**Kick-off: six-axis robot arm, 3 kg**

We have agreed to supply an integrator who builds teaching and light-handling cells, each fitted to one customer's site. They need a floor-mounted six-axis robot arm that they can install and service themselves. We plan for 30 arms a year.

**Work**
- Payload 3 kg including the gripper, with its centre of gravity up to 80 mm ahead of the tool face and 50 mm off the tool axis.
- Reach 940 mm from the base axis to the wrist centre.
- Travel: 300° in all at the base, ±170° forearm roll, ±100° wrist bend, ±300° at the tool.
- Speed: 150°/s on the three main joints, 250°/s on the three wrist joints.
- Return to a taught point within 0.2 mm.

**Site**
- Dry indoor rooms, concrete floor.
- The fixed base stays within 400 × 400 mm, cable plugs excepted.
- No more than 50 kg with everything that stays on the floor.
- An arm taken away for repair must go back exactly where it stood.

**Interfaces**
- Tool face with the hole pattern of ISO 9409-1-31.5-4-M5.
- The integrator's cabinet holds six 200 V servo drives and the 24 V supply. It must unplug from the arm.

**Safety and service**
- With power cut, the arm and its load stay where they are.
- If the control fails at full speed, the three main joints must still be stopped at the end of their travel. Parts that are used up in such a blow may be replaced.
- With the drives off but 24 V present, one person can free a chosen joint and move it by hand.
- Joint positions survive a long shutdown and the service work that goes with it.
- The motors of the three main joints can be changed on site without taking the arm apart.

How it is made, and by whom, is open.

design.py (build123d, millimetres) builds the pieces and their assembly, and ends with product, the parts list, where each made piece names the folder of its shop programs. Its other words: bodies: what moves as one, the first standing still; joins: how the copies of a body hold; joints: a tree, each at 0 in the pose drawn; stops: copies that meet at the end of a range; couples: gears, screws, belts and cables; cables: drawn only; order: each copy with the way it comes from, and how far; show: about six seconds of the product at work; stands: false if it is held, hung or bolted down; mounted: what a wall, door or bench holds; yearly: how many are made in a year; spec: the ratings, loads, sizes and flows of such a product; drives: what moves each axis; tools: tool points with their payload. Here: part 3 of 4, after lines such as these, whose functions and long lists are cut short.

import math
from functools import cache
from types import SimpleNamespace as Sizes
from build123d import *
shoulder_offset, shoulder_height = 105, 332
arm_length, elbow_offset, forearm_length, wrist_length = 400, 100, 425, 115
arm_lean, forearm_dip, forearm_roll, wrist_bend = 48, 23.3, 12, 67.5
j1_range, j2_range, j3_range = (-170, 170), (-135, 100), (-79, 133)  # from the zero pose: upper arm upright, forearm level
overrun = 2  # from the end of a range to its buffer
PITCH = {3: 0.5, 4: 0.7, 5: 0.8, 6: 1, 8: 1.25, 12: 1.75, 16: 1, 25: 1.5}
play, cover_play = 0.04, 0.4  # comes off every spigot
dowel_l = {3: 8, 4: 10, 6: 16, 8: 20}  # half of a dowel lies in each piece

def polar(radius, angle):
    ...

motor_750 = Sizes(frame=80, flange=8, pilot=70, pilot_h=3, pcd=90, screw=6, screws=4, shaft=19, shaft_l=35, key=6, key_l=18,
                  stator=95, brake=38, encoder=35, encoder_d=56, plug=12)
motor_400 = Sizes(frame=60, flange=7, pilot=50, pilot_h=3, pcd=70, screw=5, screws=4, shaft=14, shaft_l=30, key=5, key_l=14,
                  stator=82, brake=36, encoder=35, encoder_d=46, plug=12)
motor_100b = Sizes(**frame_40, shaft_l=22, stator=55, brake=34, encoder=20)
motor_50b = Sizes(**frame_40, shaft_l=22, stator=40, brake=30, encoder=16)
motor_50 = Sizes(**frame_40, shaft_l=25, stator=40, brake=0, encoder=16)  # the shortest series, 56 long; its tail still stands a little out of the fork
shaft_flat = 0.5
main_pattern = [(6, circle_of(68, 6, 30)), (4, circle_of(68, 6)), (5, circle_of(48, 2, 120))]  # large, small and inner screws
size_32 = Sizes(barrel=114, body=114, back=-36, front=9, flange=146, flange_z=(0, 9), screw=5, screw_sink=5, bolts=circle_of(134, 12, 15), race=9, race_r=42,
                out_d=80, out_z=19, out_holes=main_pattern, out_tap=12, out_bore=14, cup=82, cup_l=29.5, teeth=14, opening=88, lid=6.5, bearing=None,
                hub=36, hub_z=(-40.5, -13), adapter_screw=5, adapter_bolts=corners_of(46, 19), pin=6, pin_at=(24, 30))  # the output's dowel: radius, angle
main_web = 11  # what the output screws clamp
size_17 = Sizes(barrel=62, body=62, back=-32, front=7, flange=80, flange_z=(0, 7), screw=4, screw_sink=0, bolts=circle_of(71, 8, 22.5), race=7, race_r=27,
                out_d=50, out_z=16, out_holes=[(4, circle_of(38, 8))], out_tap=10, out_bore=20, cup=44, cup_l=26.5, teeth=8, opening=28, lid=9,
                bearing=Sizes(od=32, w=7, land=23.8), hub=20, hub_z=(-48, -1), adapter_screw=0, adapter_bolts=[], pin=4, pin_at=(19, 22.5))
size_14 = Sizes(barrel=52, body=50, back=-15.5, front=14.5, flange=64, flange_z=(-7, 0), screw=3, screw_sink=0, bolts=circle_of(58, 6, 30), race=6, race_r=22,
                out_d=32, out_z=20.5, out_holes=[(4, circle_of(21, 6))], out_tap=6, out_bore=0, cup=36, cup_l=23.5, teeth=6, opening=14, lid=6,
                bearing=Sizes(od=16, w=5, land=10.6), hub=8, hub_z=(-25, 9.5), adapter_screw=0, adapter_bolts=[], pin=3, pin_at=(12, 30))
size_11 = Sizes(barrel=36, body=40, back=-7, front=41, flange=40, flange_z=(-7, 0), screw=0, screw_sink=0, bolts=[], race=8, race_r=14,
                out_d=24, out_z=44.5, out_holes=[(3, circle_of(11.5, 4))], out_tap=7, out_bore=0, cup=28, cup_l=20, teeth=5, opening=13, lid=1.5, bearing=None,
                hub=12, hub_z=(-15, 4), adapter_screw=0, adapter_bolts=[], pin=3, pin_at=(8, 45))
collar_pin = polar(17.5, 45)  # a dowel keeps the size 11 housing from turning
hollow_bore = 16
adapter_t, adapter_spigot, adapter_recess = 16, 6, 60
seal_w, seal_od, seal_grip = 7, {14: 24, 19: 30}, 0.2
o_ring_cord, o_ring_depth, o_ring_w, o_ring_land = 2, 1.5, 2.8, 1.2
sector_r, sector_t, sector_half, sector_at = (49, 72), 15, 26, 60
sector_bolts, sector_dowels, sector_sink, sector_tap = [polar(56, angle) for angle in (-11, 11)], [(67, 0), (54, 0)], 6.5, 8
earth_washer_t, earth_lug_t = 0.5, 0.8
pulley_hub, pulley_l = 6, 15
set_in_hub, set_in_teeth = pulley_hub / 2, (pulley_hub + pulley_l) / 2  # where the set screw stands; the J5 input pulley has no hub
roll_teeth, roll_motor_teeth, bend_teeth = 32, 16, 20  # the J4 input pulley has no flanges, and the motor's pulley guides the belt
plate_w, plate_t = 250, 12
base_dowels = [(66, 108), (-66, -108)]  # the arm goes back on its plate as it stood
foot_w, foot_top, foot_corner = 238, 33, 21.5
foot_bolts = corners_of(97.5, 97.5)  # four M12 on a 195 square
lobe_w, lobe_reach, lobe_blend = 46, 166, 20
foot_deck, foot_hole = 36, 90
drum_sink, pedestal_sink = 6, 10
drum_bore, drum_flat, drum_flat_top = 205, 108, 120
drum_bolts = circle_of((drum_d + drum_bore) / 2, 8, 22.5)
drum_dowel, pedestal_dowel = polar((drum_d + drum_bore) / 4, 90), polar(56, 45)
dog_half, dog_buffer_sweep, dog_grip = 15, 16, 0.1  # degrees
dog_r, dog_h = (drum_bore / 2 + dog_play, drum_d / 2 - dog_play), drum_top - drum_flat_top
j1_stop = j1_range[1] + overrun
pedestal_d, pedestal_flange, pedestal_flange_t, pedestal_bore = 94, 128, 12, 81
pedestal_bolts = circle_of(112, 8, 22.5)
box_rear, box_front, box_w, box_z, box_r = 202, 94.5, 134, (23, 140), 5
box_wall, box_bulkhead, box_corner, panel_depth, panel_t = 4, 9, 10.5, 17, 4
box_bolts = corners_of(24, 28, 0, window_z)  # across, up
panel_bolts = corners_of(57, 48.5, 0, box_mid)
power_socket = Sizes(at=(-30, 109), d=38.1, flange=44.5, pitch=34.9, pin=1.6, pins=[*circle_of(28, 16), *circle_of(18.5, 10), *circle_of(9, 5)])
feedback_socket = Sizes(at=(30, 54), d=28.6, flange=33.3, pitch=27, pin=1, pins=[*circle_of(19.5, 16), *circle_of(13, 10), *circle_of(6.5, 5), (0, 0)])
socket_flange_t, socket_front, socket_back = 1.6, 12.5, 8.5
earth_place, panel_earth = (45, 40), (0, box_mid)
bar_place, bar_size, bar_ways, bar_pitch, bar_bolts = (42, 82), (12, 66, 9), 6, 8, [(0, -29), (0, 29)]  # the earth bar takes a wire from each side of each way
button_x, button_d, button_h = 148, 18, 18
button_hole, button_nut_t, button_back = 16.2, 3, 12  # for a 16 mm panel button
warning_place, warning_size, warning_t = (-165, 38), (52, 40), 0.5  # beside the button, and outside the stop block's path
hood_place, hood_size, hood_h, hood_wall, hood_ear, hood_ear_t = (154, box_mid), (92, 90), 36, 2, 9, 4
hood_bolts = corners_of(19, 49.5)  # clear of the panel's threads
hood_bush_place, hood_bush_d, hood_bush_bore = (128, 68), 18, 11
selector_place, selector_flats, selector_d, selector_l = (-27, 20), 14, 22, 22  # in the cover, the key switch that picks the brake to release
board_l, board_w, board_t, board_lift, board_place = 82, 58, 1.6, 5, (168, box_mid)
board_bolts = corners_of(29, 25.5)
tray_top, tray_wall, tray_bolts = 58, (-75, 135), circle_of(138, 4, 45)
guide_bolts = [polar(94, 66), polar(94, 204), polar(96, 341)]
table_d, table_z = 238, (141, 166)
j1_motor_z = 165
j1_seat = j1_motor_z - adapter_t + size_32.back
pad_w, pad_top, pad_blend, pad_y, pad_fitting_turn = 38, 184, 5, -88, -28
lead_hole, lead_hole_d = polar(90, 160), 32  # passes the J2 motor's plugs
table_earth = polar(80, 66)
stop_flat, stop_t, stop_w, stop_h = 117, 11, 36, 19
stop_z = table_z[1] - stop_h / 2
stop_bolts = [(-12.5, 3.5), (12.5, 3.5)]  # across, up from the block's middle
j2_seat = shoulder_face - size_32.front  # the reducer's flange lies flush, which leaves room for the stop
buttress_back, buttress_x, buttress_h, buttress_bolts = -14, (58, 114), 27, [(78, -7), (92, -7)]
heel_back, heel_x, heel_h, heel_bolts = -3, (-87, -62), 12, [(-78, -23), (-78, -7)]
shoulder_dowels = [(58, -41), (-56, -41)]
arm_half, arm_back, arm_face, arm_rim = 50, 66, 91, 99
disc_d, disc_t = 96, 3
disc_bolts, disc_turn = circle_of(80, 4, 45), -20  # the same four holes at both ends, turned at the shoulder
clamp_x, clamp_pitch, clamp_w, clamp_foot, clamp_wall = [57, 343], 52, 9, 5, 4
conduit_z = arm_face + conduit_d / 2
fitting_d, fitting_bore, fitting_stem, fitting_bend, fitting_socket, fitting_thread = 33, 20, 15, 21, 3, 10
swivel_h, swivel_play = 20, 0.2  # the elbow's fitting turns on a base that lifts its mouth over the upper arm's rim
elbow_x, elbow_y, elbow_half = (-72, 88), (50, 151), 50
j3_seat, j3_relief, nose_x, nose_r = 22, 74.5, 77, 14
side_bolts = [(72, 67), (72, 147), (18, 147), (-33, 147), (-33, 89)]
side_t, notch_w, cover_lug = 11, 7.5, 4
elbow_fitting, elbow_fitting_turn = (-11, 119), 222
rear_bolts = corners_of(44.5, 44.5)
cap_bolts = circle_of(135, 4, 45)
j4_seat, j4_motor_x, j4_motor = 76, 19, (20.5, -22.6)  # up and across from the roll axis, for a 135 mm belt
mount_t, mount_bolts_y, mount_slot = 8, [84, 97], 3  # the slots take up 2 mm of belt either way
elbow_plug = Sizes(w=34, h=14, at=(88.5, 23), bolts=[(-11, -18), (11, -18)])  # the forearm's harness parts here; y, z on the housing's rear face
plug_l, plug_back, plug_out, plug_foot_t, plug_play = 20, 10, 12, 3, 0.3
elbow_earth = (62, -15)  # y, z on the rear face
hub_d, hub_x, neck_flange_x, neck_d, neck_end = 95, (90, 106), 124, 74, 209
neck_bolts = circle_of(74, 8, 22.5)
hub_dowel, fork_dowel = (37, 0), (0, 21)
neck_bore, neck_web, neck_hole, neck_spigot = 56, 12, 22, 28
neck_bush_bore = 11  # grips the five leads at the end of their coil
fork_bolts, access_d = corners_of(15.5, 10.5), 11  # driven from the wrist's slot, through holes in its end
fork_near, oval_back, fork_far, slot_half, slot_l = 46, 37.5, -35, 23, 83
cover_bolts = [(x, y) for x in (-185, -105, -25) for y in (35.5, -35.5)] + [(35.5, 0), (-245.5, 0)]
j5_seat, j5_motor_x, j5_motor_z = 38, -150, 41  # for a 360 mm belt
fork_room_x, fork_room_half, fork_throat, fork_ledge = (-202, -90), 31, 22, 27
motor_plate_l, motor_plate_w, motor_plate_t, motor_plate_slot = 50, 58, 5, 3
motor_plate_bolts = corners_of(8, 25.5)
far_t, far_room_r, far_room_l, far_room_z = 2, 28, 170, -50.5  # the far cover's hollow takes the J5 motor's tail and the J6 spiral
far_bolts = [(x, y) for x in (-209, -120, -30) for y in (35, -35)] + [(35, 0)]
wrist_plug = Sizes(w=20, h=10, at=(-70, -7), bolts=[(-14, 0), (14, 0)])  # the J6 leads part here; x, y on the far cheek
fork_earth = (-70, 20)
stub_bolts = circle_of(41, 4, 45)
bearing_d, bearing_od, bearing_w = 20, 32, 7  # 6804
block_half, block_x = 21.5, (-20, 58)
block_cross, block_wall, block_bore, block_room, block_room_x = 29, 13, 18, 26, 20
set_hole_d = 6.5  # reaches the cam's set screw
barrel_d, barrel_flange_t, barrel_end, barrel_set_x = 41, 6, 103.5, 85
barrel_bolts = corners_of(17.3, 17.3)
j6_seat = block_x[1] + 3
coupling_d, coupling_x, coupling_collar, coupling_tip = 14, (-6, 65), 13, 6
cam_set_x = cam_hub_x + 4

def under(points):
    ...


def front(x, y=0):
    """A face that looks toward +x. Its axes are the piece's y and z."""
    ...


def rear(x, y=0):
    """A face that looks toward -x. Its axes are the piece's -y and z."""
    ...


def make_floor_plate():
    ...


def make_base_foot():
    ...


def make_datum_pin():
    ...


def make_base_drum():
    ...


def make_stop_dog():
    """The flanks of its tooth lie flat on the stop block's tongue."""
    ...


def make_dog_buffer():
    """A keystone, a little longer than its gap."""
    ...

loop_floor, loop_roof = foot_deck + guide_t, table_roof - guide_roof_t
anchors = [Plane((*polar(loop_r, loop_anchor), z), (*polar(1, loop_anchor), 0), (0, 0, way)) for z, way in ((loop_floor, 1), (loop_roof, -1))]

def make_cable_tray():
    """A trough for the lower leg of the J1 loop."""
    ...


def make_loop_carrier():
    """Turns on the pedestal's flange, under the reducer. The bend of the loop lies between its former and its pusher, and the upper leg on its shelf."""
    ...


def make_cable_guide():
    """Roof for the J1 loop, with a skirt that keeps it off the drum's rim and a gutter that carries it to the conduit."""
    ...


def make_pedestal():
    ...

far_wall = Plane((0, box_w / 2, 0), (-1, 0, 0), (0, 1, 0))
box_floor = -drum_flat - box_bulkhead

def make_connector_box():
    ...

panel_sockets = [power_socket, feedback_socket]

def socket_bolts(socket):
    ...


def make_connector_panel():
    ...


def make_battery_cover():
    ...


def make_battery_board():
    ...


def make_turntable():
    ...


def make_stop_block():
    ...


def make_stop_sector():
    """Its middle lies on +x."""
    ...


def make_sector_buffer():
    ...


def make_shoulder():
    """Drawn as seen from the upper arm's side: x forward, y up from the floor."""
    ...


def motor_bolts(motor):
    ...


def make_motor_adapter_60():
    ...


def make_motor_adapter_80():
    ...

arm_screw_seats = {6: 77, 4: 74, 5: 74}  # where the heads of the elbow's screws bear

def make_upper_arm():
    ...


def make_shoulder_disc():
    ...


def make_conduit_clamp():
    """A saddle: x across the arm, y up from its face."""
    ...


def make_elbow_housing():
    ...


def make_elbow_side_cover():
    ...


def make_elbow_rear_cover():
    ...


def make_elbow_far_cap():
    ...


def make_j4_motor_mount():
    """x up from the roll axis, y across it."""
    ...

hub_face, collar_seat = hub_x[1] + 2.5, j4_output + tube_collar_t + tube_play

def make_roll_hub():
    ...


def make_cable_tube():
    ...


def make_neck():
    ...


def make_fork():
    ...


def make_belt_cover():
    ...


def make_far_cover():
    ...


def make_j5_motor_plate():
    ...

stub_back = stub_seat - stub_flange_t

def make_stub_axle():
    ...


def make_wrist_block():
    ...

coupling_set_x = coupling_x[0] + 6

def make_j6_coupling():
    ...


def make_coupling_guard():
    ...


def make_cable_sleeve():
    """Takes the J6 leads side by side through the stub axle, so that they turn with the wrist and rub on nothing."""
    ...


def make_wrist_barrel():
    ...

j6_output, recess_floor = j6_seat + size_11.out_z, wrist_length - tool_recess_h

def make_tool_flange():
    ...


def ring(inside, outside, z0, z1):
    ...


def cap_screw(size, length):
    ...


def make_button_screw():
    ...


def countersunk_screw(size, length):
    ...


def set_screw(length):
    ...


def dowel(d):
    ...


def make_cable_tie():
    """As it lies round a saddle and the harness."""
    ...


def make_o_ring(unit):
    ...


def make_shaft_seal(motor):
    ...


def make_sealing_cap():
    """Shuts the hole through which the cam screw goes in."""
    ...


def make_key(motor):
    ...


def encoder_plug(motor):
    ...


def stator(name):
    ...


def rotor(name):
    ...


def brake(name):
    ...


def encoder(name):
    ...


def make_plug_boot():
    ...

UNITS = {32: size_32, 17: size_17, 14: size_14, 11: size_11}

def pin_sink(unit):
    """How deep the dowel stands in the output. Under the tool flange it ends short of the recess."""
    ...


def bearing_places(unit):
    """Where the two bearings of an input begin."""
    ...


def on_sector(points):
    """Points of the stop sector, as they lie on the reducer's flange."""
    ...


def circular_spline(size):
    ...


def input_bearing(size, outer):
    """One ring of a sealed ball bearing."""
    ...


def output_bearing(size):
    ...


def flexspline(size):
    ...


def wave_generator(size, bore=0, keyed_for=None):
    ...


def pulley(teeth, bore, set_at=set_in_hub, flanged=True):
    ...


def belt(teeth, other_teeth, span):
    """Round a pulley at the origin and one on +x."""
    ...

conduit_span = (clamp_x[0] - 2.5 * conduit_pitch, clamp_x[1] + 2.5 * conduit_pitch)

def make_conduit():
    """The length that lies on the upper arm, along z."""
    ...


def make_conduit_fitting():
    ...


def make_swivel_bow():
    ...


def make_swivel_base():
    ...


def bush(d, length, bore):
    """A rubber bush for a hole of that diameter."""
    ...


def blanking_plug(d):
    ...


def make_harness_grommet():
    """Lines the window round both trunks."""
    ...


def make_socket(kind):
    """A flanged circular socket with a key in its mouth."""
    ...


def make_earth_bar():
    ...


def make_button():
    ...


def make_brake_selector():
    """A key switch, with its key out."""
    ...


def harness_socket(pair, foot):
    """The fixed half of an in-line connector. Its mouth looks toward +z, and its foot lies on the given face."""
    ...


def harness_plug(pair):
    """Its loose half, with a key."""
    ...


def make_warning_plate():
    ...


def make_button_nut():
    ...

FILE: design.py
# ================================================================ where each link stands
side = Location(Plane.XZ)
flip = Rot(180, 0, 0)
j2_frame = side * Pos(shoulder_offset, shoulder_height)
arm_frame = j2_frame * Rot(0, 0, 90 + arm_lean)
arm_end = arm_frame * Pos(arm_length, 0)
elbow_frame = arm_end * Rot(0, 0, -90 - arm_lean - forearm_dip)
roll_frame = elbow_frame * Location(front(0, elbow_offset))
fork_frame = elbow_frame * Pos(forearm_length, elbow_offset) * Rot(-forearm_roll, 0, 0)
neck_frame = fork_frame * Location(front(-forearm_length))
wrist_frame = fork_frame * Rot(0, 0, -wrist_bend)
tool_frame = wrist_frame * Location(front(0))

j1_unit, j2_unit, j3_unit = Pos(0, 0, j1_seat) * flip, j2_frame * Pos(0, 0, j2_seat), elbow_frame * Pos(0, 0, j3_seat)
j4_unit, j5_unit, j6_unit = roll_frame * Pos(0, 0, j4_seat), fork_frame * Pos(0, 0, j5_seat) * flip, tool_frame * Pos(0, 0, j6_seat)
j1_motor = j1_unit * Pos(0, 0, size_32.back - adapter_t) * Rot(0, 0, 180)
j2_motor = j2_unit * Pos(0, 0, size_32.back - adapter_t) * Rot(0, 0, -90)
j3_motor = j3_unit * Pos(0, 0, size_32.back - adapter_t) * Rot(0, 0, 90)
j4_motor_at = roll_frame * Pos(*j4_motor, j4_motor_x) * Rot(0, 0, 180)
j5_motor = fork_frame * Pos(j5_motor_x, 0, j5_motor_z) * Rot(0, 0, 180)
j6_motor = tool_frame * Pos(0, 0, block_x[0]) * Rot(0, 0, 180)
table_fitting_at = Pos(0, pad_y, pad_top) * Rot(0, 0, pad_fitting_turn)
elbow_fitting_at = elbow_frame * Pos(*elbow_fitting, elbow_half + side_t) * Rot(0, 0, elbow_fitting_turn)
swivel_at = elbow_fitting_at * Pos(0, 0, swivel_h)
panel_at = Location(rear(panel_depth - box_rear))
board_at = Location(far_wall) * Pos(*board_place, board_lift) * Rot(0, 0, 90)
hood_at, hood_bush_at = Location(far_wall) * Pos(*hood_place), Location(far_wall) * Pos(*hood_bush_place)
bar_at = Location(rear(box_floor)) * Pos(*bar_place)
cap_at = elbow_frame * Pos(0, 0, -elbow_half) * flip
selector_at = hood_at * Pos(*selector_place, hood_h)
sectors_at = [unit * Pos(0, 0, size_32.front) * Rot(0, 0, sector_at) for unit in (j2_unit, j3_unit)]
elbow_plug_at = elbow_frame * Location(Plane((elbow_x[0], *elbow_plug.at), (0, 0, -1), (1, 0, 0)))
wrist_plug_at = fork_frame * Location(Plane((*wrist_plug.at, fork_far - wrist_plug.h / 2), (0, -1, 0), (1, 0, 0)))
elbow_foot, wrist_foot = Plane((0, 0, 0), (-1, 0, 0), (0, 0, -1)), Plane((0, -wrist_plug.h / 2, 0), (1, 0, 0), (0, 1, 0))

earth_points = [panel_at * Pos(*panel_earth) * flip, Pos(*table_earth, table_z[1]),
                elbow_frame * Location(rear(elbow_x[0])) * Pos(-elbow_earth[0], elbow_earth[1]), fork_frame * Pos(*fork_earth, fork_far) * flip]


def at(frame, points, z=0, turn=Location()):
    """A place at each point of a frame."""
    return [frame * Pos(x, y, z) * turn for x, y in points]


def spot(frame, x=0, y=0, z=0):
    return (frame * Pos(x, y, z)).position


def along(frame, x=0, y=0, z=1):
    return spot(frame, x, y, z) - spot(frame)


if __name__ == "__main__":
    world = Location()
    main_units = [j1_unit, j2_unit, j3_unit]
    disc_at = arm_frame * Rot(0, 0, disc_turn)
    outputs = [j1_unit, disc_at * Pos(0, 0, j2_seat), arm_end * Pos(0, 0, j3_seat)]
    adapters = [place * Pos(0, 0, size_32.back) * flip for place in main_units]
    seals = [place * Pos(0, 0, adapter_t - 3.5 - seal_w) for place in adapters]
    o_rings = [place * Pos(0, 0, -o_ring_land - o_ring_w / 2) for place in adapters]
    j4_pulleys = [j4_motor_at * Pos(0, 0, mount_t + 1), j4_unit * Pos(0, 0, size_17.hub_z[0])]
    j5_pulleys = [place * Pos(0, 0, motor_50b.shaft_l - pulley_l) for place in (j5_motor, fork_frame * Pos(0, 0, j5_motor_z))]
    pulleys = [(j4_pulleys[0], 8, set_in_hub), (j4_pulleys[1], size_17.hub, set_in_hub), (j5_pulleys[0], 8, set_in_hub), (j5_pulleys[1], size_14.hub, set_in_teeth)]
    j4_belt_turn = Rot(0, 0, math.degrees(math.atan2(j4_motor[1], j4_motor[0])))
    stop_at = Pos(0, 0, stop_z) * Location(front(stop_flat))
    sockets = at(panel_at, [kind.at for kind in panel_sockets], panel_t)
    bearing_at = wrist_frame * Pos(0, 0, -block_half)
    both_ends = lambda half, thickness: [Rot(0, 0, half), Pos(0, 0, thickness) * flip * Rot(0, 0, half)]
    j4_output_at, j5_output_at = neck_frame * Pos(0, 0, j4_seat), wrist_frame * Pos(0, 0, j5_seat) * flip
    output_pin = lambda unit: Pos(*polar(*unit.pin_at), unit.out_z - pin_sink(unit)) * dowel(unit.pin)
    plug_feet = [(elbow_plug_at * Location(elbow_foot), elbow_plug), (wrist_plug_at * Location(wrist_foot), wrist_plug)]

    assembly = Compound(children=[
        make_floor_plate(),  # Floor plate-1
        *[place * dowel(8) for place in at(world, base_dowels, plate_t - dowel_l[8] / 2)],  # Base dowel
        make_base_foot(),  # Base foot-1
        Pos(0, lobe_w / 2 - lobe_reach, foot_top) * make_datum_pin(),  # Datum pin-1
        *[place * ring(12.2, 18, 0, 2.5) for place in at(world, foot_bolts, foot_top)],  # Base washer
        *[place * cap_screw(12, 35) for place in at(world, foot_bolts, foot_top + 2.5)],  # Base bolt
        make_base_drum(),  # Base drum-1
        *[place * cap_screw(5, 25) for place in at(world, drum_bolts, plate_t + drum_sink, flip)],  # Drum screw
        Pos(*drum_dowel, foot_top - dowel_l[4] / 2) * dowel(4),  # Drum dowel-1
        make_stop_dog(),  # Stop dog-1
        *[Pos(0, 0, drum_flat_top) * Rot(0, 0, 180) * end * make_dog_buffer() for end in both_ends(dog_half, dog_h)],  # Dog buffer
        make_cable_tray(),  # Cable tray-1
        *[place * cap_screw(3, 8) for place in at(world, tray_bolts, loop_floor)],  # Tray screw
        *[Location(anchor) * make_cable_tie() for anchor in anchors],  # Cable tie
        make_pedestal(),  # Pedestal-1
        make_loop_carrier(),  # Loop carrier-1
        Pos(*pedestal_dowel, foot_deck - dowel_l[6] / 2) * dowel(6),  # Pedestal dowel-1
        *[place * cap_screw(8, 25) for place in at(world, pedestal_bolts, plate_t + pedestal_sink, flip)],  # Pedestal screw
        make_connector_box(),  # Connector box-1
        *[place * ring(5.3, 10, 0, 0.6) for place in at(Location(rear(box_floor)), box_bolts)],  # Box toothed washer
        *[place * cap_screw(5, 16) for place in at(Location(rear(box_floor)), box_bolts, 0.6)],  # Box screw
        Location(rear(box_floor)) * make_harness_grommet(),  # Harness grommet-1
        Location(rear(box_floor)) * Pos(*earth_place, 1.6) * cap_screw(5, 8),  # Earth screw-1
        Location(rear(box_floor)) * Pos(*earth_place) * ring(5.3, 10, 0, 0.6),  # Earth toothed washer-1
        Location(rear(box_floor)) * Pos(*earth_place) * ring(5.3, 10, 0.6, 1.6),  # Earth lug-1
        bar_at * make_earth_bar(),  # Earth bar-1
        *[place * cap_screw(4, 16) for place in at(bar_at, bar_bolts, bar_size[2])],  # Bar screw
        *[place * ring(4.3, 8, 0, earth_washer_t) for place in earth_points],  # Bond toothed washer
        *[place * ring(4.3, 8, earth_washer_t, earth_washer_t + earth_lug_t) for place in earth_points],  # Bond lug
        *[place * Pos(0, 0, earth_washer_t + earth_lug_t) * cap_screw(4, 6) for place in earth_points],  # Bond screw
        board_at * make_battery_board(),  # Battery board-1
        *[place * ring(3.2, 6, -board_lift, 0) for place in at(board_at, board_bolts)],  # Board spacer
        *[place * cap_screw(3, 10) for place in at(board_at, board_bolts, board_t)],  # Board screw
        hood_bush_at * bush(hood_bush_d, box_wall, hood_bush_bore),  # Box bush-1
        hood_at * make_battery_cover(),  # Battery cover-1
        *[place * cap_screw(3, 10) for place in at(hood_at, hood_bolts, hood_ear_t)],  # Battery cover screw
        panel_at * make_connector_panel(),  # Connector panel-1
        *[place * cap_screw(3, 10) for place in at(panel_at, panel_bolts, panel_t)],  # Panel screw
        sockets[0] * make_socket(power_socket),  # Power socket-1
        sockets[1] * make_socket(feedback_socket),  # Feedback socket-1
        *[place * cap_screw(3, 6) for socket, kind in zip(sockets, panel_sockets) for place in at(socket, socket_bolts(kind), socket_flange_t)],  # Socket screw
        Pos(-button_x, 0, box_z[1]) * make_button(),  # Brake release button-1
        Pos(*warning_place, box_z[1]) * make_warning_plate(),  # Warning plate-1
        Pos(-button_x, 0, box_z[1] - box_wall - button_nut_t) * make_button_nut(),  # Button nut-1
        selector_at * make_brake_selector(),  # Brake selector-1
        selector_at * Pos(0, 0, -hood_wall - button_nut_t) * make_button_nut(),  # Button nut-2

        make_turntable(),  # Turntable-1
        stop_at * make_stop_block(),  # Stop block-1
        *[place * cap_screw(4, 12) for place in at(stop_at, stop_bolts, stop_t - 5)],  # Stop screw
        make_cable_guide(),  # Cable guide-1
        *[place * countersunk_screw(3, 8) for place in at(world, guide_bolts, loop_roof, flip)],  # Guide screw
        Pos(*lead_hole, table_z[1]) * bush(lead_hole_d, 6, 20),  # Turntable bush-1
        table_fitting_at * make_conduit_fitting(),  # Conduit fitting-1
        elbow_fitting_at * make_swivel_base(),  # Swivel base-1
        swivel_at * make_swivel_bow(),  # Swivel bow-1
        table_fitting_at * Pos(0, 0, -fitting_thread) * flip * bush(fitting_bore, 10, 17.5),  # Fitting bush-1
        side * make_shoulder(),  # Shoulder-1
        *[place * dowel(6) for place in at(world, shoulder_dowels, table_z[1] - 8)],  # Shoulder dowel
        *[place * cap_screw(8, 40) for place in at(world, buttress_bolts, table_z[1] + buttress_h)],  # Buttress screw
        *[place * cap_screw(8, 25) for place in at(world, heel_bolts, table_z[1] + heel_h)],  # Heel screw

        *[place * circular_spline(32) for place in main_units],  # Circular spline 32
        *[place * output_bearing(32) for place in main_units],  # Output bearing 32
        *[place * flexspline(32) for place in outputs],  # Flexspline 32
        *[place * Pos(0, 0, adapter_t - size_32.back) * wave_generator(32, motor_400.shaft, motor_400) for place in (j1_motor, j3_motor)],  # Wave generator 32x14
        j2_motor * Pos(0, 0, adapter_t - size_32.back) * wave_generator(32, motor_750.shaft, motor_750),  # Wave generator 32x19-1
        *[place * Pos(0, 0, size_32.hub_z[1]) * cap_screw(5, 20) for place in (j1_unit, j3_unit)],  # Cam screw
        j2_unit * Pos(0, 0, size_32.hub_z[1]) * cap_screw(5, 12),  # J2 cam screw-1
        *[place * Pos(0, 0, size_32.out_z) * make_sealing_cap() for place in outputs],  # Sealing cap
        *[place * cap_screw(5, 16) for unit in main_units for place in at(unit, size_32.bolts, size_32.front - size_32.screw_sink)],  # Reducer screw
        *[place * make_stop_sector() for place in sectors_at],  # Stop sector
        *[place * cap_screw(6, 16) for frame in sectors_at for place in at(frame, sector_bolts, sector_t - sector_sink)],  # Sector screw
        *[place * dowel(6) for frame in sectors_at for place in at(frame, sector_dowels, -dowel_l[6] / 2)],  # Sector dowel
        *[frame * end * make_sector_buffer() for frame in sectors_at for end in both_ends(sector_half, sector_t)],  # Sector buffer
        *[place * output_pin(size_32) for place in outputs],  # Output dowel
        *[place * cap_screw(6, 20) for unit in outputs[:2] for place in at(unit, main_pattern[0][1], size_32.out_z + main_web)],  # Large output screw
        *[place * cap_screw(4, 20) for unit in outputs[:2] for place in at(unit, main_pattern[1][1], size_32.out_z + main_web)],  # Small output screw
        *[place * cap_screw(5, 20) for unit in outputs[:2] for place in at(unit, main_pattern[2][1], size_32.out_z + main_web)],  # Inner output screw
        *[place * make_motor_adapter_60() for place in adapters[::2]],  # Motor adapter 60
        adapters[1] * make_motor_adapter_80(),  # Motor adapter 80-1
        *[place * make_o_ring(size_32) for place in o_rings],  # O-ring 85
        *[place * make_shaft_seal(motor_400) for place in seals[::2]],  # Shaft seal 14
        seals[1] * make_shaft_seal(motor_750),  # Shaft seal 19-1
        *[place * cap_screw(5, 20) for frame in adapters for place in at(frame, under(size_32.adapter_bolts), adapter_t - 6)],  # Adapter screw
        *[place * stator("400 W") for place in (j1_motor, j3_motor)],  # Stator 400 W
        *[place * rotor("400 W") for place in (j1_motor, j3_motor)],  # Rotor 400 W
        *[place * brake("400 W") for place in (j1_motor, j3_motor)],  # Brake 400 W
        *[place * encoder("400 W") for place in (j1_motor, j3_motor)],  # Encoder 400 W
        j1_motor * Location(front(motor_400.encoder_d / 2 + motor_400.plug)) * Pos(0, encoder_plug(motor_400)[0]) * make_plug_boot(),  # Plug boot-1
        *[place * make_key(motor_400) for place in (j1_motor, j3_motor)],  # Key 5
        *[place * cap_screw(5, 16) for frame in (j1_motor, j3_motor) for place in at(frame, motor_bolts(motor_400), -motor_400.flange, flip)],  # Motor screw
        j2_motor * stator("750 W"),  # Stator 750 W-1
        j2_motor * rotor("750 W"),  # Rotor 750 W-1
        j2_motor * brake("750 W"),  # Brake 750 W-1
        j2_motor * encoder("750 W"),  # Encoder 750 W-1
        j2_motor * make_key(motor_750),  # Key 6-1
        *[place * cap_screw(6, 16) for place in at(j2_motor, motor_bolts(motor_750), -motor_750.flange, flip)],  # J2 motor screw

        arm_frame * make_upper_arm(),  # Upper arm-1
        disc_at * Pos(0, 0, arm_face - disc_t) * make_shoulder_disc(),  # Shoulder disc-1
        *[place * countersunk_screw(3, 8) for place in at(disc_at, disc_bolts, arm_face)],  # Disc screw
        *[place * cap_screw(6, 45) for place in at(arm_end, main_pattern[0][1], arm_screw_seats[6])],  # J3 large screw
        *[place * cap_screw(4, 40) for place in at(arm_end, main_pattern[1][1], arm_screw_seats[4])],  # J3 small screw
        *[place * cap_screw(5, 40) for place in at(arm_end, main_pattern[2][1], arm_screw_seats[5])],  # J3 inner screw
        arm_frame * Pos(0, 0, conduit_z) * Location(front(0)) * make_conduit(),  # Conduit-1
        *[arm_frame * Pos(x, 0, arm_face) * Location(front(0)) * make_conduit_clamp() for x in clamp_x],  # Conduit clamp
        *[place * cap_screw(4, 12) for x in clamp_x for place in at(arm_frame, [(x, clamp_pitch / 2), (x, -clamp_pitch / 2)], arm_face + clamp_foot)],  # Clamp screw

        elbow_frame * make_elbow_housing(),  # Elbow housing-1
        elbow_frame * Pos(0, 0, elbow_half) * make_elbow_side_cover(),  # Elbow side cover-1
        *[place * cap_screw(3, 10) for place in at(elbow_frame, side_bolts, elbow_half + cover_lug)],  # Side cover screw
        elbow_frame * Location(rear(elbow_x[0], elbow_offset)) * make_elbow_rear_cover(),  # Elbow rear cover-1
        *[place * cap_screw(3, 10) for place in at(elbow_frame * Location(rear(elbow_x[0], elbow_offset)), rear_bolts, cover_lug)],  # Rear cover screw
        cap_at * make_elbow_far_cap(),  # Elbow far cap-1
        *[place * cap_screw(4, 16) for place in at(cap_at, cap_bolts, 8)],  # Cap screw
        elbow_plug_at * harness_socket(elbow_plug, elbow_foot),  # Elbow socket-1
        elbow_plug_at * harness_plug(elbow_plug),  # Elbow plug-1
        wrist_plug_at * harness_socket(wrist_plug, wrist_foot),  # Wrist socket-1
        wrist_plug_at * harness_plug(wrist_plug),  # Wrist plug-1
        *[place * cap_screw(3, 8) for foot, pair in plug_feet for place in at(foot, pair.bolts, plug_foot_t)],  # Connector screw
        roll_frame * Pos(0, 0, j4_motor_x) * make_j4_motor_mount(),  # J4 motor mount-1
        *[place * cap_screw(4, 10) for place in at(elbow_frame, [(j4_motor_x + mount_t / 2, y) for y in mount_bolts_y], -elbow_half, flip)],  # Mount screw
        j4_motor_at * stator("100 W braked"),  # J4 stator-1
        j4_motor_at * rotor("100 W braked"),  # J4 rotor-1
        j4_motor_at * brake("100 W braked"),  # J4 brake-1
        j4_motor_at * encoder("100 W braked"),  # J4 encoder-1
        *[place * cap_screw(4, 12) for place in at(j4_motor_at, motor_bolts(motor_100b), -motor_100b.flange, flip)],  # J4 motor screw
        j4_pulleys[0] * pulley(roll_motor_teeth, 8),  # J4 motor pulley-1
        j4_pulleys[1] * pulley(roll_teeth, size_17.hub, flanged=False),  # J4 input pulley-1
        j4_pulleys[1] * j4_belt_turn * belt(roll_teeth, roll_motor_teeth, math.hypot(*j4_motor)),  # J4 belt-1
        *[place * Location(front(bore / 2 - shaft_flat + 4)) * Pos(0, set_at) * set_screw(4) for place, bore, set_at in pulleys],  # Pulley set screw
        j4_unit * circular_spline(17),  # Circular spline 17-1
        j4_unit * output_bearing(17),  # Output bearing 17-1
        j4_output_at * flexspline(17),  # Flexspline 17-1
        j4_unit * wave_generator(17, hollow_bore),  # Wave generator 17-1
        *[j4_unit * Pos(0, 0, z) * input_bearing(17, False) for z in bearing_places(size_17)],  # J4 input bearing inner
        *[j4_unit * Pos(0, 0, z) * input_bearing(17, True) for z in bearing_places(size_17)],  # J4 input bearing outer
        *[place * cap_screw(4, 16) for place in at(j4_unit, size_17.bolts, size_17.flange_z[1])],  # J4 reducer screw

        j4_output_at * output_pin(size_17),  # Roll dowel-1
        neck_frame * Pos(*hub_dowel, hub_x[1] - dowel_l[4] / 2) * dowel(4),  # Roll dowel-2
        neck_frame * Pos(*fork_dowel, neck_end - dowel_l[4] / 2) * dowel(4),  # Roll dowel-3
        neck_frame * make_roll_hub(),  # Roll hub-1
        *[place * cap_screw(4, 25) for place in at(neck_frame, size_17.out_holes[0][1], hub_face)],  # J4 output screw
        neck_frame * make_cable_tube(),  # Cable tube-1
        neck_frame * make_neck(),  # Neck-1
        *[place * cap_screw(5, 30) for place in at(neck_frame, neck_bolts, neck_flange_x)],  # Neck screw
        fork_frame * make_fork(),  # Fork-1
        *[place * cap_screw(6, 25) for place in at(neck_frame, fork_bolts, forearm_length + fork_room_x[0])],  # Fork screw
        *[place * blanking_plug(access_d) for place in at(neck_frame, fork_bolts, forearm_length - slot_l)],  # Access plug
        neck_frame * Pos(0, 0, neck_end - neck_web) * flip * bush(neck_hole, 8, neck_bush_bore),  # Neck bush-1
        fork_frame * Pos(0, 0, fork_near) * make_belt_cover(),  # Belt cover-1
        *[place * cap_screw(3, 10) for place in at(fork_frame, cover_bolts, fork_near + cover_lug)],  # Belt cover screw
        fork_frame * make_far_cover(),  # Far cover-1
        *[place * make_button_screw() for place in at(fork_frame, far_bolts, fork_far - far_t, flip)],  # Far cover screw
        fork_frame * Pos(j5_motor_x, 0, j5_motor_z) * make_j5_motor_plate(),  # J5 motor plate-1
        *[place * cap_screw(3, 12) for place in at(j5_motor, motor_plate_bolts, motor_plate_t)],  # Motor plate screw
        j5_motor * stator("50 W braked"),  # J5 stator-1
        j5_motor * rotor("50 W braked"),  # J5 rotor-1
        j5_motor * brake("50 W braked"),  # J5 brake-1
        j5_motor * encoder("50 W braked"),  # J5 encoder-1
        *[place * cap_screw(4, 10) for frame in (j5_motor, j6_motor) for place in at(frame, motor_bolts(motor_50b), -motor_50b.flange, flip)],  # Wrist motor screw
        j5_pulleys[0] * pulley(bend_teeth, 8),  # J5 motor pulley-1
        j5_pulleys[1] * pulley(bend_teeth, size_14.hub, set_in_teeth),  # J5 input pulley-1
        j5_pulleys[1] * Rot(0, 0, 180) * belt(bend_teeth, bend_teeth, -j5_motor_x),  # J5 belt-1
        j5_unit * circular_spline(14),  # Circular spline 14-1
        j5_unit * output_bearing(14),  # Output bearing 14-1
        j5_output_at * flexspline(14),  # Flexspline 14-1
        j5_unit * wave_generator(14),  # Wave generator 14-1
        *[j5_unit * Pos(0, 0, z) * input_bearing(14, False) for z in bearing_places(size_14)],  # J5 input bearing inner
        *[j5_unit * Pos(0, 0, z) * input_bearing(14, True) for z in bearing_places(size_14)],  # J5 input bearing outer
        *[place * cap_screw(3, 14) for place in at(j5_unit, size_14.bolts, size_14.flange_z[0], flip)],  # J5 reducer screw
        fork_frame * make_stub_axle(),  # Stub axle-1
        *[place * cap_screw(3, 6) for place in at(fork_frame, stub_bolts, stub_back, flip)],  # Stub screw
        bearing_at * ring(bearing_d, 23.8, 0, bearing_w),  # Wrist bearing inner-1
        bearing_at * ring(24.2, bearing_od, 0, bearing_w),  # Wrist bearing outer-1

        wrist_frame * make_wrist_block(),  # Wrist block-1
        *[place * cap_screw(4, 10) for place in at(wrist_frame, size_14.out_holes[0][1], block_wall, flip)],  # J5 output screw
        j5_output_at * output_pin(size_14),  # Wrist dowel-1
        j6_unit * Pos(*collar_pin, size_11.back - dowel_l[3] / 2) * dowel(3),  # Wrist dowel-2
        j6_unit * output_pin(size_11),  # Wrist dowel-3
        wrist_frame * Location(Plane.XZ.offset(block_half)) * Pos(cam_set_x, 0) * blanking_plug(set_hole_d),  # Block plug-1
        wrist_frame * make_cable_sleeve(),  # Cable sleeve-1
        tool_frame * make_coupling_guard(),  # Coupling guard-1
        j6_motor * stator("50 W"),  # J6 stator-1
        j6_motor * rotor("50 W"),  # J6 rotor-1
        j6_motor * encoder("50 W"),  # J6 encoder-1
        tool_frame * Rot(0, 0, 180) * make_j6_coupling(),  # J6 coupling-1
        tool_frame * Rot(0, 0, 180) * Location(front(motor_50.shaft / 2 - shaft_flat + 4)) * Pos(0, coupling_set_x) * set_screw(4),  # Coupling set screw-1
        tool_frame * make_wrist_barrel(),  # Wrist barrel-1
        *[place * cap_screw(3, 12) for place in at(tool_frame, barrel_bolts, block_x[1] + barrel_flange_t)],  # Barrel screw
        tool_frame * Location(front((size_11.barrel - play) / 2 + 3)) * Pos(0, barrel_set_x) * set_screw(3),  # Barrel set screw-1
        j6_unit * circular_spline(11),  # Circular spline 11-1
        j6_unit * output_bearing(11),  # Output bearing 11-1
        j6_unit * flexspline(11),  # Flexspline 11-1
        j6_unit * Rot(0, 0, 180) * wave_generator(11, coupling_tip),  # Wave generator 11-1
        tool_frame * Rot(0, 0, 180) * Location(front(coupling_tip / 2 - shaft_flat + 4)) * Pos(0, cam_set_x) * set_screw(4),  # Cam set screw-1
        tool_frame * make_tool_flange(),  # Tool flange-1
        *[place * countersunk_screw(3, 8) for place in at(tool_frame, size_11.out_holes[0][1], recess_floor)],  # Flange screw
    ])


# ================================================================ the product
def every(name, count, first=1):
    return [f"{name}-{k}" for k in range(first, first + count)]


def one(*names):
    return [f"{name}-1" for name in names]


def made(name, material="aluminium 6061-T6", finish="aluminium"):
    return {name: {"folder": name.lower().replace(" ", "_"), "material": material, "finish": finish}}


def screws(size, *names, finish="blackened steel"):
    """Those on a lock washer or a toothed washer go in dry, all others with medium threadlocker."""
    return {name: {"bought": size, "finish": finish} for name in names}


def bought(name, what, material, finish, grams, **more):
    return {name: {"bought": what, "material": material, "finish": finish, "grams": grams, **more}}


def thread(size, start, end, male=False):
    return {"male": male, "d": size, "pitch": PITCH[size], "from": list(start), "to": list(end)}


def servo(names, what, grams, motor=None):
    """The parts of one motor: stator, rotor, brake if it has one, encoder."""
    looks = [("aluminium 6063-T6", "black paint"), ("steel C45", "steel"), ("steel C45", "black paint"), ("PA6-GF30", "black plastic")]
    looks = looks if len(names) == 4 else looks[:2] + looks[3:]
    parts = {key: value for name, look, mass in zip(names, looks, grams) for key, value in bought(name, what, *look, mass).items()}
    if motor:
        parts[names[1]]["threads"] = [thread(5, (0, 0, motor.shaft_l), (0, 0, motor.shaft_l - 13))]
    return parts


def reducer(size, what, grams, bores=("",), **cam):
    unit, steel = UNITS[size], "alloy steel 42CrMo4"
    back = [thread(unit.adapter_screw, (x, y, unit.back), (x, y, unit.back + 13)) for x, y in unit.adapter_bolts]
    back += [thread(6, (x, y, unit.front), (x, y, unit.front - sector_tap)) for x, y in on_sector(sector_bolts) if unit is size_32]
    face = [thread(d, (x, y, unit.out_z), (x, y, unit.out_z - unit.out_tap)) for d, points in unit.out_holes for x, y in points]
    return {**bought(f"Circular spline {size}", what, steel, "blackened steel", grams[0], threads=back),
            **bought(f"Output bearing {size}", what, "bearing steel 100Cr6", "steel", grams[1]),
            **bought(f"Flexspline {size}", what, steel, "steel", grams[2], threads=face),
            **{key: value for bore in bores for key, value in bought(f"Wave generator {size}{bore}", what, steel, "steel", grams[3], **cam).items()}}


def input_bearings(axis, what, grams):
    return {key: value for part, mass in zip(("inner", "outer"), grams) for key, value in bought(f"J{axis} input bearing {part}", what, "bearing steel 100Cr6", "steel", mass).items()}


def toothed_pulley(name, teeth, bore, grams, set_at=set_in_hub, flanged=True):
    tap = [thread(3, (bore / 2 + 4, 0, set_at), (bore / 2, 0, set_at))]
    return bought(name, f"timing pulley HTD 3M, {teeth} teeth, bore {bore}{', without hub' * (set_at > pulley_hub)}{', without flanges' * (not flanged)}",
                  "aluminium 6061-T6", "aluminium", grams, threads=tap)


def rubber_bush(name, size, grams):
    return bought(name, f"split cable grommet {size}", "rubber NBR", "black rubber", grams)


def motor_parts(rating):
    return [f"{part} {rating}" for part in ("Stator", "Rotor", "Brake", "Encoder")]


servo_400 = "AC servo motor 400 W 200 V 1.27 Nm, 60 frame, with 24 V brake and absolute encoder"
swivel_fitting = "90 degree swivel conduit fitting AD28.5, M25x1.5"
reducer_17 = "strain wave reducer unit, size 17, 50:1, hollow input shaft on two ball bearings, with crossed roller bearing"
reducer_14 = "strain wave reducer unit, size 14, 100:1, input shaft on two ball bearings, with crossed roller bearing"
elbow_connector, wrist_connector = [f"latching crimp connector pair, keyed, {power} power poles 250 V 3 A and {signal} screened signal poles" for power, signal in ((11, 14), (4, 7))]
pieces = {
    **made("Floor plate", "mild steel S235", "blackened steel"), **made("Base foot"), **made("Datum pin", "stainless steel 303", "stainless steel"),
    **made("Base drum"), **made("Pedestal"), **made("Connector box"), **made("Connector panel", "aluminium 5052-H32"), **made("Battery board", "FR4", "green plastic"),
    **made("Turntable"), **made("Stop block", "steel C45", "steel"), **made("Shoulder", finish="#7d7d7a anodised aluminium"),
    **made("Motor adapter 60"), **made("Motor adapter 80"),
    **made("Upper arm"), **made("Shoulder disc", "aluminium 5052-H32", "#6a6a67 anodised aluminium"), **made("Conduit clamp"),
    **made("Elbow housing"), **made("Elbow side cover"), **made("Elbow rear cover"), **made("Elbow far cap"), **made("J4 motor mount"),
    **made("Roll hub"), **made("Cable tube", "acetal (POM)", "white plastic"), **made("Neck"), **made("Fork"), **made("Belt cover"),
    **made("Far cover"), **made("J5 motor plate"), **made("Stub axle", "stainless steel 303", "stainless steel"),

    **made("Wrist block", "aluminium 7075-T6"), **made("J6 coupling", "stainless steel 303", "stainless steel"), **made("Wrist barrel", "aluminium 7075-T6"),
    **made("Tool flange", "steel C45", "blackened steel"), **made("Coupling guard"),
    **made("Stop dog", "steel C45", "blackened steel"), **made("Stop sector", "steel C45", "blackened steel"),
    **made("Cable tray", "PA12", "white plastic"), **made("Cable guide", "PA12", "white plastic"), **made("Cable sleeve", "PA12", "black plastic"),
    **made("Sector buffer", "rubber PU", "black rubber"), **made("Dog buffer", "rubber PU", "black rubber"),
    **made("Loop carrier", "PA12", "white plastic"), **made("Battery cover", "PA12", "black plastic"),
    **servo(motor_parts("750 W"), "AC servo motor 750 W 200 V 2.39 Nm, 80 frame, with 24 V brake and absolute encoder", (1600, 650, 600, 100), motor_750),
    **servo(motor_parts("400 W"), servo_400, (900, 320, 380, 80), motor_400), **bought("Plug boot", servo_400, "rubber NBR", "black rubber", 1),
    **servo(["J4 stator", "J4 rotor", "J4 brake", "J4 encoder"], "AC servo motor 100 W 200 V 0.32 Nm, 5000 rpm, 40 frame, with 24 V brake and absolute encoder", (290, 100, 200, 30)),
    **servo(["J5 stator", "J5 rotor", "J5 brake", "J5 encoder"], "AC servo motor 50 W 200 V 0.16 Nm, 5000 rpm, 40 frame, with 24 V brake of 0.32 Nm and absolute encoder", (215, 75, 180, 30)),
    **servo(["J6 stator", "J6 rotor", "J6 encoder"], "AC servo motor 50 W 200 V 0.16 Nm, 40 frame, with absolute encoder", (215, 75, 30)),
    **reducer(32, "strain wave reducer unit, size 32, 100:1, with crossed roller bearing", (1700, 20, 950, 480), ("x14", "x19")),
    **reducer(17, reducer_17, (490, 8, 230, 110)), **input_bearings(4, reducer_17, (6, 12)),
    **reducer(14, reducer_14, (280, 5, 90, 50)), **input_bearings(5, reducer_14, (1.5, 2.5)),
    **reducer(11, "strain wave reducer unit, size 11, 50:1, with crossed roller bearing", (115, 5, 105, 30),
              threads=[thread(3, (size_11.hub / 2, 0, cam_set_x - j6_seat), (coupling_tip / 2, 0, cam_set_x - j6_seat))]),
    **toothed_pulley("J4 motor pulley", roll_motor_teeth, 8, 7), **toothed_pulley("J4 input pulley", roll_teeth, size_17.hub, 16, flanged=False),
    **toothed_pulley("J5 motor pulley", bend_teeth, 8, 9), **toothed_pulley("J5 input pulley", bend_teeth, size_14.hub, 6, set_in_teeth),
    **bought("J4 belt", "timing belt HTD 135-3M-6", "rubber CR", "black rubber", 2), **bought("J5 belt", "timing belt HTD 360-3M-6", "rubber CR", "black rubber", 5),
    **bought("Key 5", "parallel key DIN 6885 A 5x5x14", "steel C45", "steel", 3), **bought("Key 6", "parallel key DIN 6885 A 6x6x18", "steel C45", "steel", 5),
    **bought("Shaft seal 14", "radial shaft seal 14x24x7", "rubber NBR", "black rubber", 3), **bought("Shaft seal 19", "radial shaft seal 19x30x7", "rubber NBR", "black rubber", 4),
    **bought("Sealing cap", "sealing cap 14x4", "rubber NBR", "black rubber", 1), "O-ring 85": {"bought": "ORING 85x2"},
    "Wrist bearing inner": {"bought": "BEARING 6804"}, "Wrist bearing outer": {"bought": "BEARING 6804"},
    **bought("Conduit", "corrugated conduit AD28.5, flexible grade, least bend radius 45", "PA6", "black plastic", 35),
    **bought("Conduit fitting", "90 degree conduit fitting AD28.5, M25x1.5", "PA6", "black plastic", 32, threads=[thread(25, (0, 0, 0), (0, 0, -fitting_thread), True)]),
    **bought("Swivel base", swivel_fitting, "PA6", "black plastic", 14, threads=[thread(25, (0, 0, 0), (0, 0, -fitting_thread), True)]),
    **bought("Swivel bow", swivel_fitting, "PA6", "black plastic", 28),
    **rubber_bush("Turntable bush", "32/20", 5), **rubber_bush("Fitting bush", "20/17.5", 2), **rubber_bush("Box bush", "18/11", 1), **rubber_bush("Neck bush", "22/11", 4),
    **bought("Access plug", "blanking plug 11", "rubber NBR", "black rubber", 0.6), **bought("Block plug", "blanking plug 6.5", "rubber NBR", "black rubber", 0.2),
    **bought("Cable tie", "cable tie 4.8 x 200", "PA6", "black plastic", 1),
    **bought("Elbow socket", elbow_connector, "PBT-GF30 V0", "black plastic", 14), **bought("Elbow plug", elbow_connector, "PBT-GF30 V0", "black plastic", 9),
    **bought("Wrist socket", wrist_connector, "PBT-GF30 V0", "black plastic", 6), **bought("Wrist plug", wrist_connector, "PBT-GF30 V0", "black plastic", 4),
    **bought("Harness grommet", "split cable entry grommet 30x56, two ways", "rubber NBR", "black rubber", 10),
    **bought("Power socket", "circular flange socket MIL-DTL-26482, shell 24, 31 crimp poles of size 16 for 0.5 to 1.3 mm2, 600 V 13 A", "aluminium 6061-T6", "dark grey paint", 55),
    **bought("Feedback socket", "circular flange socket MIL-DTL-26482, shell 18, 32 crimp poles of size 20 for 0.2 to 0.6 mm2", "aluminium 6061-T6", "dark grey paint", 30),
    **bought("Brake release button", "momentary push button 16 mm, short body, 24 V 3 A", "PA6", "#b9b08a plastic", 9, threads=[thread(16, (0, 0, 0), (0, 0, -8), True)]),
    **bought("Brake selector", "key switch 16 mm, 1 pole, 6 positions, break before make, key out at off only, 24 V 1 A", "zinc", "chrome", 30,
             threads=[thread(16, (0, 0, 0), (0, 0, -10), True)]),
    **bought("Button nut", "panel nut M16x1", "brass", "nickel", 2, threads=[thread(16, (0, 0, 0), (0, 0, button_nut_t))]),
    **bought("Warning plate", "self-adhesive aluminium sign 52x40x0.5, printed 'Hold the arm before you press: J2 and J3 can drop'", "aluminium 5052-H32", "#d9a900 anodised aluminium", 2.8),
    **bought("Earth toothed washer", "toothed lock washer DIN 6798 A 5.3", "spring steel", "zinc steel", 0.2),
    **bought("Earth bar", "earth terminal bar, 12 screw terminals for 0.5 to 4 mm2", "brass", "nickel", 52),
    **bought("Box toothed washer", "toothed lock washer DIN 6798 A 5.3", "spring steel", "zinc steel", 0.2),
    **bought("Bond toothed washer", "toothed lock washer DIN 6798 A 4.3", "spring steel", "zinc steel", 0.1), **bought("Bond lug", "ring terminal M4", "copper", "tin", 0.25),
    **bought("Earth lug", "ring terminal M5", "copper", "tin", 0.5), **bought("Board spacer", f"spacer 3.2x6x{board_lift}", "PA6", "white plastic", 0.3),
    **bought("Base washer", "high-collar lock washer DIN 7980 12", "spring steel", "blackened steel", 2.7),
    **{f"{name} dowel": {"bought": f"ISO2338 {d}x{dowel_l[d]}"} for name, d in (("Base", 8), ("Drum", 4), ("Pedestal", 6), ("Shoulder", 6), ("Output", 6), ("Roll", 4), ("Wrist", 3))},
    **bought("Sector dowel", f"hardened dowel pin ISO 8734 A 6x{dowel_l[6]}", "bearing steel 100Cr6", "steel", 3.5),
    **screws("ISO4762 M12x35", "Base bolt"), **screws("ISO4762 M8x40", "Buttress screw"), **screws("ISO4762 M8x25", "Pedestal screw", "Heel screw"),
    **screws("ISO4762 M6x20", "Large output screw"), **screws("ISO4762 M6x45", "J3 large screw"), **screws("ISO4762 M6x16", "J2 motor screw", "Sector screw"), **screws("ISO4762 M6x25", "Fork screw"),
    **screws("ISO4762 M5x40", "J3 inner screw"), **screws("ISO4762 M5x30", "Neck screw"), **screws("ISO4762 M5x25", "Drum screw"),
    **screws("ISO4762 M5x20", "Adapter screw", "Inner output screw", "Cam screw"), **screws("ISO4762 M5x16", "Motor screw", "Reducer screw", "Box screw"), **screws("ISO4762 M5x12", "J2 cam screw"),
    **screws("ISO4762 M5x8", "Earth screw", finish="zinc steel"), **screws("ISO4762 M4x40", "J3 small screw"), **screws("ISO4762 M4x25", "J4 output screw"),
    **screws("ISO4762 M4x20", "Small output screw"), **screws("ISO4762 M4x16", "Cap screw", "J4 reducer screw", "Bar screw"),
    **screws("ISO4762 M4x6", "Bond screw", finish="zinc steel"),
    **screws("ISO4762 M4x12", "Stop screw", "Clamp screw", "J4 motor screw"), **screws("ISO4762 M4x10", "J5 output screw", "Mount screw", "Wrist motor screw"),
    **screws("ISO4762 M3x14", "J5 reducer screw"), **screws("ISO4762 M3x12", "Motor plate screw", "Barrel screw"),
    **screws("ISO4762 M3x10", "Panel screw", "Side cover screw", "Rear cover screw", "Belt cover screw", "Board screw", "Battery cover screw"),
    **screws("ISO4762 M3x8", "Tray screw", "Connector screw"), **screws("ISO4762 M3x6", "Socket screw", "Stub screw"),
    **screws("ISO10642 M3x8", "Disc screw", "Guide screw", "Flange screw"), **screws("ISO7380 M3x6", "Far cover screw"),
    **screws("ISO4026 M3x4", "Pulley set screw", "Coupling set screw", "Cam set screw"), **screws("ISO4026 M3x3", "Barrel set screw"),
}


def output_screws(axis):
    """Those that hold the output of J1 or J2."""
    return [copy for name, (_, points) in zip(("Large", "Small", "Inner"), main_pattern) for copy in every(f"{name} output screw", len(points), (axis - 1) * len(points) + 1)]


def pair_at(axis, name):
    """The two copies that belong to the stop of J2 or J3."""
    return every(name, 2, 2 * axis - 3)


def stop_parts(axis):
    return [f"Stop sector-{axis - 1}", *[copy for part in ("screw", "dowel", "buffer") for copy in pair_at(axis, f"Sector {part}")]]


def earth_point(k):
    return [f"Bond {part}-{k}" for part in ("toothed washer", "lug", "screw")]


bodies = {
    "base": one("Floor plate", "Base foot", "Base drum", "Pedestal", "Flexspline 32", "Sealing cap"),
    "turntable": [*one("Turntable", "Stop block", "Turntable bush", "Conduit fitting", "Fitting bush", "Shoulder", "Motor adapter 60", "Motor adapter 80", "Shaft seal 14", "Shaft seal 19",
                       "Stator 400 W", "Brake 400 W", "Encoder 400 W", "Stator 750 W", "Brake 750 W", "Encoder 750 W"),
                  *every("Stop screw", 2), *every("Shoulder dowel", 2), *every("Buttress screw", 2), *every("Heel screw", 2), *every("Circular spline 32", 2), *every("Output bearing 32", 2),
                  *every("Reducer screw", 24), *every("O-ring 85", 2), *every("Adapter screw", 8), *every("Motor screw", 4), *every("J2 motor screw", 4),
                  *one("Cable guide", "Plug boot"), *every("Guide screw", 3), "Cable tie-2", *stop_parts(2), *earth_point(2)],
    "upper arm": [*one("Upper arm", "Shoulder disc", "Conduit"), *every("Flexspline 32", 2, 2), *every("Sealing cap", 2, 2), *output_screws(2), *every("Disc screw", 4),
                  *every("J3 large screw", 6), *every("J3 small screw", 6), *every("J3 inner screw", 2), *every("Conduit clamp", 2), *every("Clamp screw", 4), *every("Output dowel", 2, 2)],
    "elbow": [*one("Elbow housing", "Elbow side cover", "Elbow rear cover", "Elbow far cap", "J4 motor mount", "J4 stator", "J4 brake", "J4 encoder", "J4 belt", "Circular spline 17", "Output bearing 17",
                   "J4 input bearing outer"),
              "Circular spline 32-3", "Output bearing 32-3", "Motor adapter 60-2", "O-ring 85-3",
              "Swivel base-1", "Shaft seal 14-2", "Stator 400 W-2", "Brake 400 W-2", "Encoder 400 W-2", *every("Reducer screw", 12, 25), *every("Adapter screw", 4, 9),
              *every("Motor screw", 4, 5), *every("Side cover screw", 5), *every("Rear cover screw", 4), *every("Cap screw", 4),
              *every("Mount screw", 2), *every("J4 motor screw", 2), *every("J4 reducer screw", 8),
              *stop_parts(3), *one("Elbow socket", "Elbow plug"), *every("Connector screw", 2), *earth_point(3)],
    "swivel": one("Swivel bow"),
    "carrier": one("Loop carrier"),
    "forearm": [*one("Fork", "Neck bush", "Flexspline 17", "Roll hub", "Cable tube", "Neck", "Belt cover", "Far cover", "J5 motor plate", "J5 stator", "J5 brake", "J5 encoder", "J5 belt",
                     "Circular spline 14", "Output bearing 14", "Stub axle", "Wrist bearing inner", "Wrist socket", "Wrist plug", "J5 input bearing outer"), "J4 input bearing outer-2",
                *every("J4 output screw", 8), *every("Neck screw", 8), *every("Fork screw", 4), *every("Belt cover screw", 8), *every("Far cover screw", 7),
                *every("Motor plate screw", 4), *every("Wrist motor screw", 2), *every("J5 reducer screw", 6), *every("Stub screw", 4),
                *every("Roll dowel", 3), *every("Access plug", 4), *every("Connector screw", 2, 3), *earth_point(4)],
    "wrist": [*one("Wrist block", "Coupling guard", "Flexspline 14", "Wrist bearing outer", "J6 stator", "J6 encoder", "Wrist barrel", "Barrel set screw", "Circular spline 11", "Output bearing 11"),
              *every("J5 output screw", 6), *every("Wrist motor screw", 2, 3), *every("Barrel screw", 4), *every("Wrist dowel", 2), *one("Cable sleeve", "Block plug"), "J5 input bearing outer-2"],
    "flange": [*one("Tool flange", "Flexspline 11"), *every("Flange screw", 4), "Wrist dowel-3"],
    "J1 rotor": one("Rotor 400 W", "Key 5", "Wave generator 32x14", "Cam screw"),
    "J2 rotor": one("Rotor 750 W", "Key 6", "Wave generator 32x19", "J2 cam screw"),
    "J3 rotor": ["Rotor 400 W-2", "Key 5-2", "Wave generator 32x14-2", "Cam screw-2"],
    "J4 rotor": one("J4 rotor", "J4 motor pulley", "Pulley set screw"),
    "J4 input": [*one("Wave generator 17", "J4 input pulley"), "Pulley set screw-2", *every("J4 input bearing inner", 2)],
    "J5 rotor": [*one("J5 rotor", "J5 motor pulley"), "Pulley set screw-3"],
    "J5 input": [*one("Wave generator 14", "J5 input pulley"), "Pulley set screw-4", *every("J5 input bearing inner", 2)],
    "J6 rotor": one("J6 rotor", "J6 coupling", "Coupling set screw", "Wave generator 11", "Cam set screw"),
}


def hinge(name, on, moves, frame, **more):
    return {"name": name, "type": "hinge", "on": on, "moves": moves, "at": list(spot(frame)), "axis": list(along(frame)), **more}


# Ranges from the zero pose, less the pose as drawn. Those of J1 to J3 run from buffer to buffer.
# The controller brakes in time to stand two degrees before them, and keeps the tool off the base.
elbow_fold = arm_lean + forearm_dip
travel = {"J1": [-j1_stop, j1_stop],
          "J2": [j2_range[0] - overrun - arm_lean, j2_range[1] + overrun - arm_lean],
          "J3": [j3_range[0] - overrun + elbow_fold, j3_range[1] + overrun + elbow_fold]}
stop_pairs = {"J1": [one("Stop block", "Stop dog")] * 2, "J2": [["Upper arm-1", buffer] for buffer in pair_at(2, "Sector buffer")],
              "J3": [[buffer, "Upper arm-1"] for buffer in reversed(pair_at(3, "Sector buffer"))]}
stops = [{"joint": joint, "at": end, "between": pair} for joint, ends in travel.items() for end, pair in zip(ends, stop_pairs[joint])]
joints = [
    hinge("J1", "base", "turntable", Pos(0, 0, j1_seat), range=travel["J1"]),
    hinge("J2", "turntable", "upper arm", j2_unit, range=travel["J2"]),
    hinge("J3", "upper arm", "elbow", j3_unit, range=travel["J3"]),
    hinge("J4", "elbow", "forearm", j4_unit, range=[forearm_roll - 190, forearm_roll + 190]),
    hinge("J5", "forearm", "wrist", fork_frame, range=[wrist_bend - 120, wrist_bend + 120]),
    hinge("J6", "wrist", "flange", j6_unit * Pos(0, 0, size_11.front), range=[-360, 360]),
    hinge("J1 rotor", "turntable", "J1 rotor", Pos(0, 0, j1_motor_z)), hinge("J2 rotor", "turntable", "J2 rotor", j2_motor),
    hinge("J3 rotor", "elbow", "J3 rotor", j3_motor), hinge("J4 input", "elbow", "J4 input", j4_unit), hinge("J4 rotor", "elbow", "J4 rotor", j4_motor_at),
    hinge("J5 input", "forearm", "J5 input", fork_frame * Pos(0, 0, j5_seat)), hinge("J5 rotor", "forearm", "J5 rotor", j5_motor),
    hinge("J6 rotor", "wrist", "J6 rotor", j6_motor),
    hinge("conduit swivel", "elbow", "swivel", swivel_at, slack=True),  # the conduit turns it, and so keeps a bend radius of 45 or more over all of J3
    hinge("loop carrier", "base", "carrier", Pos(0, 0, foot_deck + pedestal_flange_t)),
]


def geared(follows, drive, ratio, cam, cup):
    return {"follows": follows, "drive": drive, "ratio": ratio, "between": [f"Wave generator {cam}", f"Flexspline {cup}"], "unit": True}


# On J1 and J3 the reducer's housing moves and its output stands, so the rotor turns with the joint.
couples = [
    geared("J1 rotor", "J1", 100, "32x14-1", "32-1"), geared("J2 rotor", "J2", -100, "32x19-1", "32-2"), geared("J3 rotor", "J3", 100, "32x14-2", "32-3"),
    geared("J4 input", "J4", -50, "17-1", "17-1"), geared("J5 input", "J5", -100, "14-1", "14-1"), geared("J6 rotor", "J6", -50, "11-1", "11-1"),
    {"follows": "J4 rotor", "drive": "J4 input", "between": one("J4 motor pulley", "J4 input pulley"), "belt": "J4 belt-1"},
    {"follows": "J5 rotor", "drive": "J5 input", "between": one("J5 motor pulley", "J5 input pulley"), "belt": "J5 belt-1"},
    {"follows": "loop carrier", "drive": "J1", "ratio": 0.5, "cable": True},
]

# Each rating is the lesser of motor x ratio x 0.7 and what the reducer bears. The J5 brake holds 32 N m at the joint.
# J6 has no brake: a braked motor would not swing through the fork, and without power a load can only roll the tool about its own axis.
drives = [
    {"joint": "J1", "by": one("Stator 400 W", "Rotor 400 W"), "rated": 89, "peak": 265, "speed": 175, "brake": True},
    {"joint": "J2", "by": one("Stator 750 W", "Rotor 750 W"), "rated": 137, "peak": 333, "speed": 200, "brake": True},
    {"joint": "J3", "by": ["Stator 400 W-2", "Rotor 400 W-2"], "rated": 89, "peak": 265, "speed": 200, "brake": True},
    {"joint": "J4", "by": one("J4 stator", "J4 rotor"), "rated": 16, "peak": 34, "speed": 300, "brake": True},
    {"joint": "J5", "by": one("J5 stator", "J5 rotor"), "rated": 7.8, "peak": 28, "speed": 300, "brake": True},
    {"joint": "J6", "by": one("J6 stator", "J6 rotor"), "rated": 3.5, "peak": 8.3, "speed": 480, "brake": False},
]


# ---------------------------------------------------------------- cables
floor = Location()


def lay(body, frame, *points):
    """Stations of a cable on one body: (x, y, z), or (x, y, z, heading) where the heading matters."""
    spots = [spot(frame, *p[:3]) for p in points]
    guess = lambda k: (spots[min(k + 1, len(spots) - 1)] - spots[k]).normalized() + (spots[k] - spots[k - 1]).normalized()
    return [(body, at_, (along(frame, *p[3]) if len(p) > 3 else guess(k)).normalized()) for k, (p, at_) in enumerate(zip(points, spots))]


def beside(way, a, b):
    """The same way, moved sideways by a and b, without twist."""
    across, out = Plane((0, 0, 0), z_dir=way[0][2]).x_dir, []
    for body, point, heading in way:
        across = (across - heading * across.dot(heading)).normalized()
        out.append((body, point + across * a + heading.cross(across) * b, heading))
    return out


def eased(way):
    """The same way, with a station half way round each sharp turn, so that it bends evenly."""
    out = way[:1]
    for (body, a, u), (other, b, v) in zip(way, way[1:]):
        reach = (b - a).length / math.cos(math.radians(u.get_angle(v) / 4)) ** 2
        if body == other and u.get_angle(v) > 50:
            out.append((body, (a + b) / 2 + (u - v) * reach / 8, ((b - a) * 1.5 - (u + v) * reach / 4).normalized()))
        out.append((other, b, v))
    return out


def cable(d, *ways, finish="black rubber"):
    return {"d": d, "finish": finish, "through": [[body, list(point), list(heading)] for body, point, heading in eased([station for way in ways for station in way])]}


X, Y, Z, MX, MZ = (1, 0, 0), (0, 1, 0), (0, 0, 1), (-1, 0, 0), (0, 0, -1)


def about_z(radius, angle, z, hand=1, outward=0, rise=0):
    """A station on a way that runs round z, with its slopes outward and upward."""
    x, y = polar(1, angle)
    return radius * x, radius * y, z, (outward * x - hand * y, outward * y + hand * x, rise)


def mouth(frame):
    """Centre and heading of a fitting's mouth."""
    return spot(frame, fitting_bend, 0, fitting_stem + fitting_bend), along(frame, *X)


def through_bow(body, frame):
    arc = [(fitting_bend - x, 0, fitting_stem + z, (z, 0, x)) for x, z in (polar(fitting_bend, angle) for angle in (0, 30, 60, 90))]
    return lay(body, frame, *arc)


def backward(way):
    return [(body, point, -heading) for body, point, heading in reversed(way)]


lower_loop = [("turntable", *mouth(table_fitting_at)),
              *lay("turntable", floor, (52, -113, 217, (1, -0.36, -0.05)), (94, -122, 230, (0.8, -0.08, 0.6))),
              *lay("upper arm", floor, (121, -119, 284, (-0.02, 0.12, 1)), (100, -109, 335, (-0.62, 0.18, 0.76))),
              *lay("upper arm", arm_frame, (conduit_span[0], 0, conduit_z, X))]
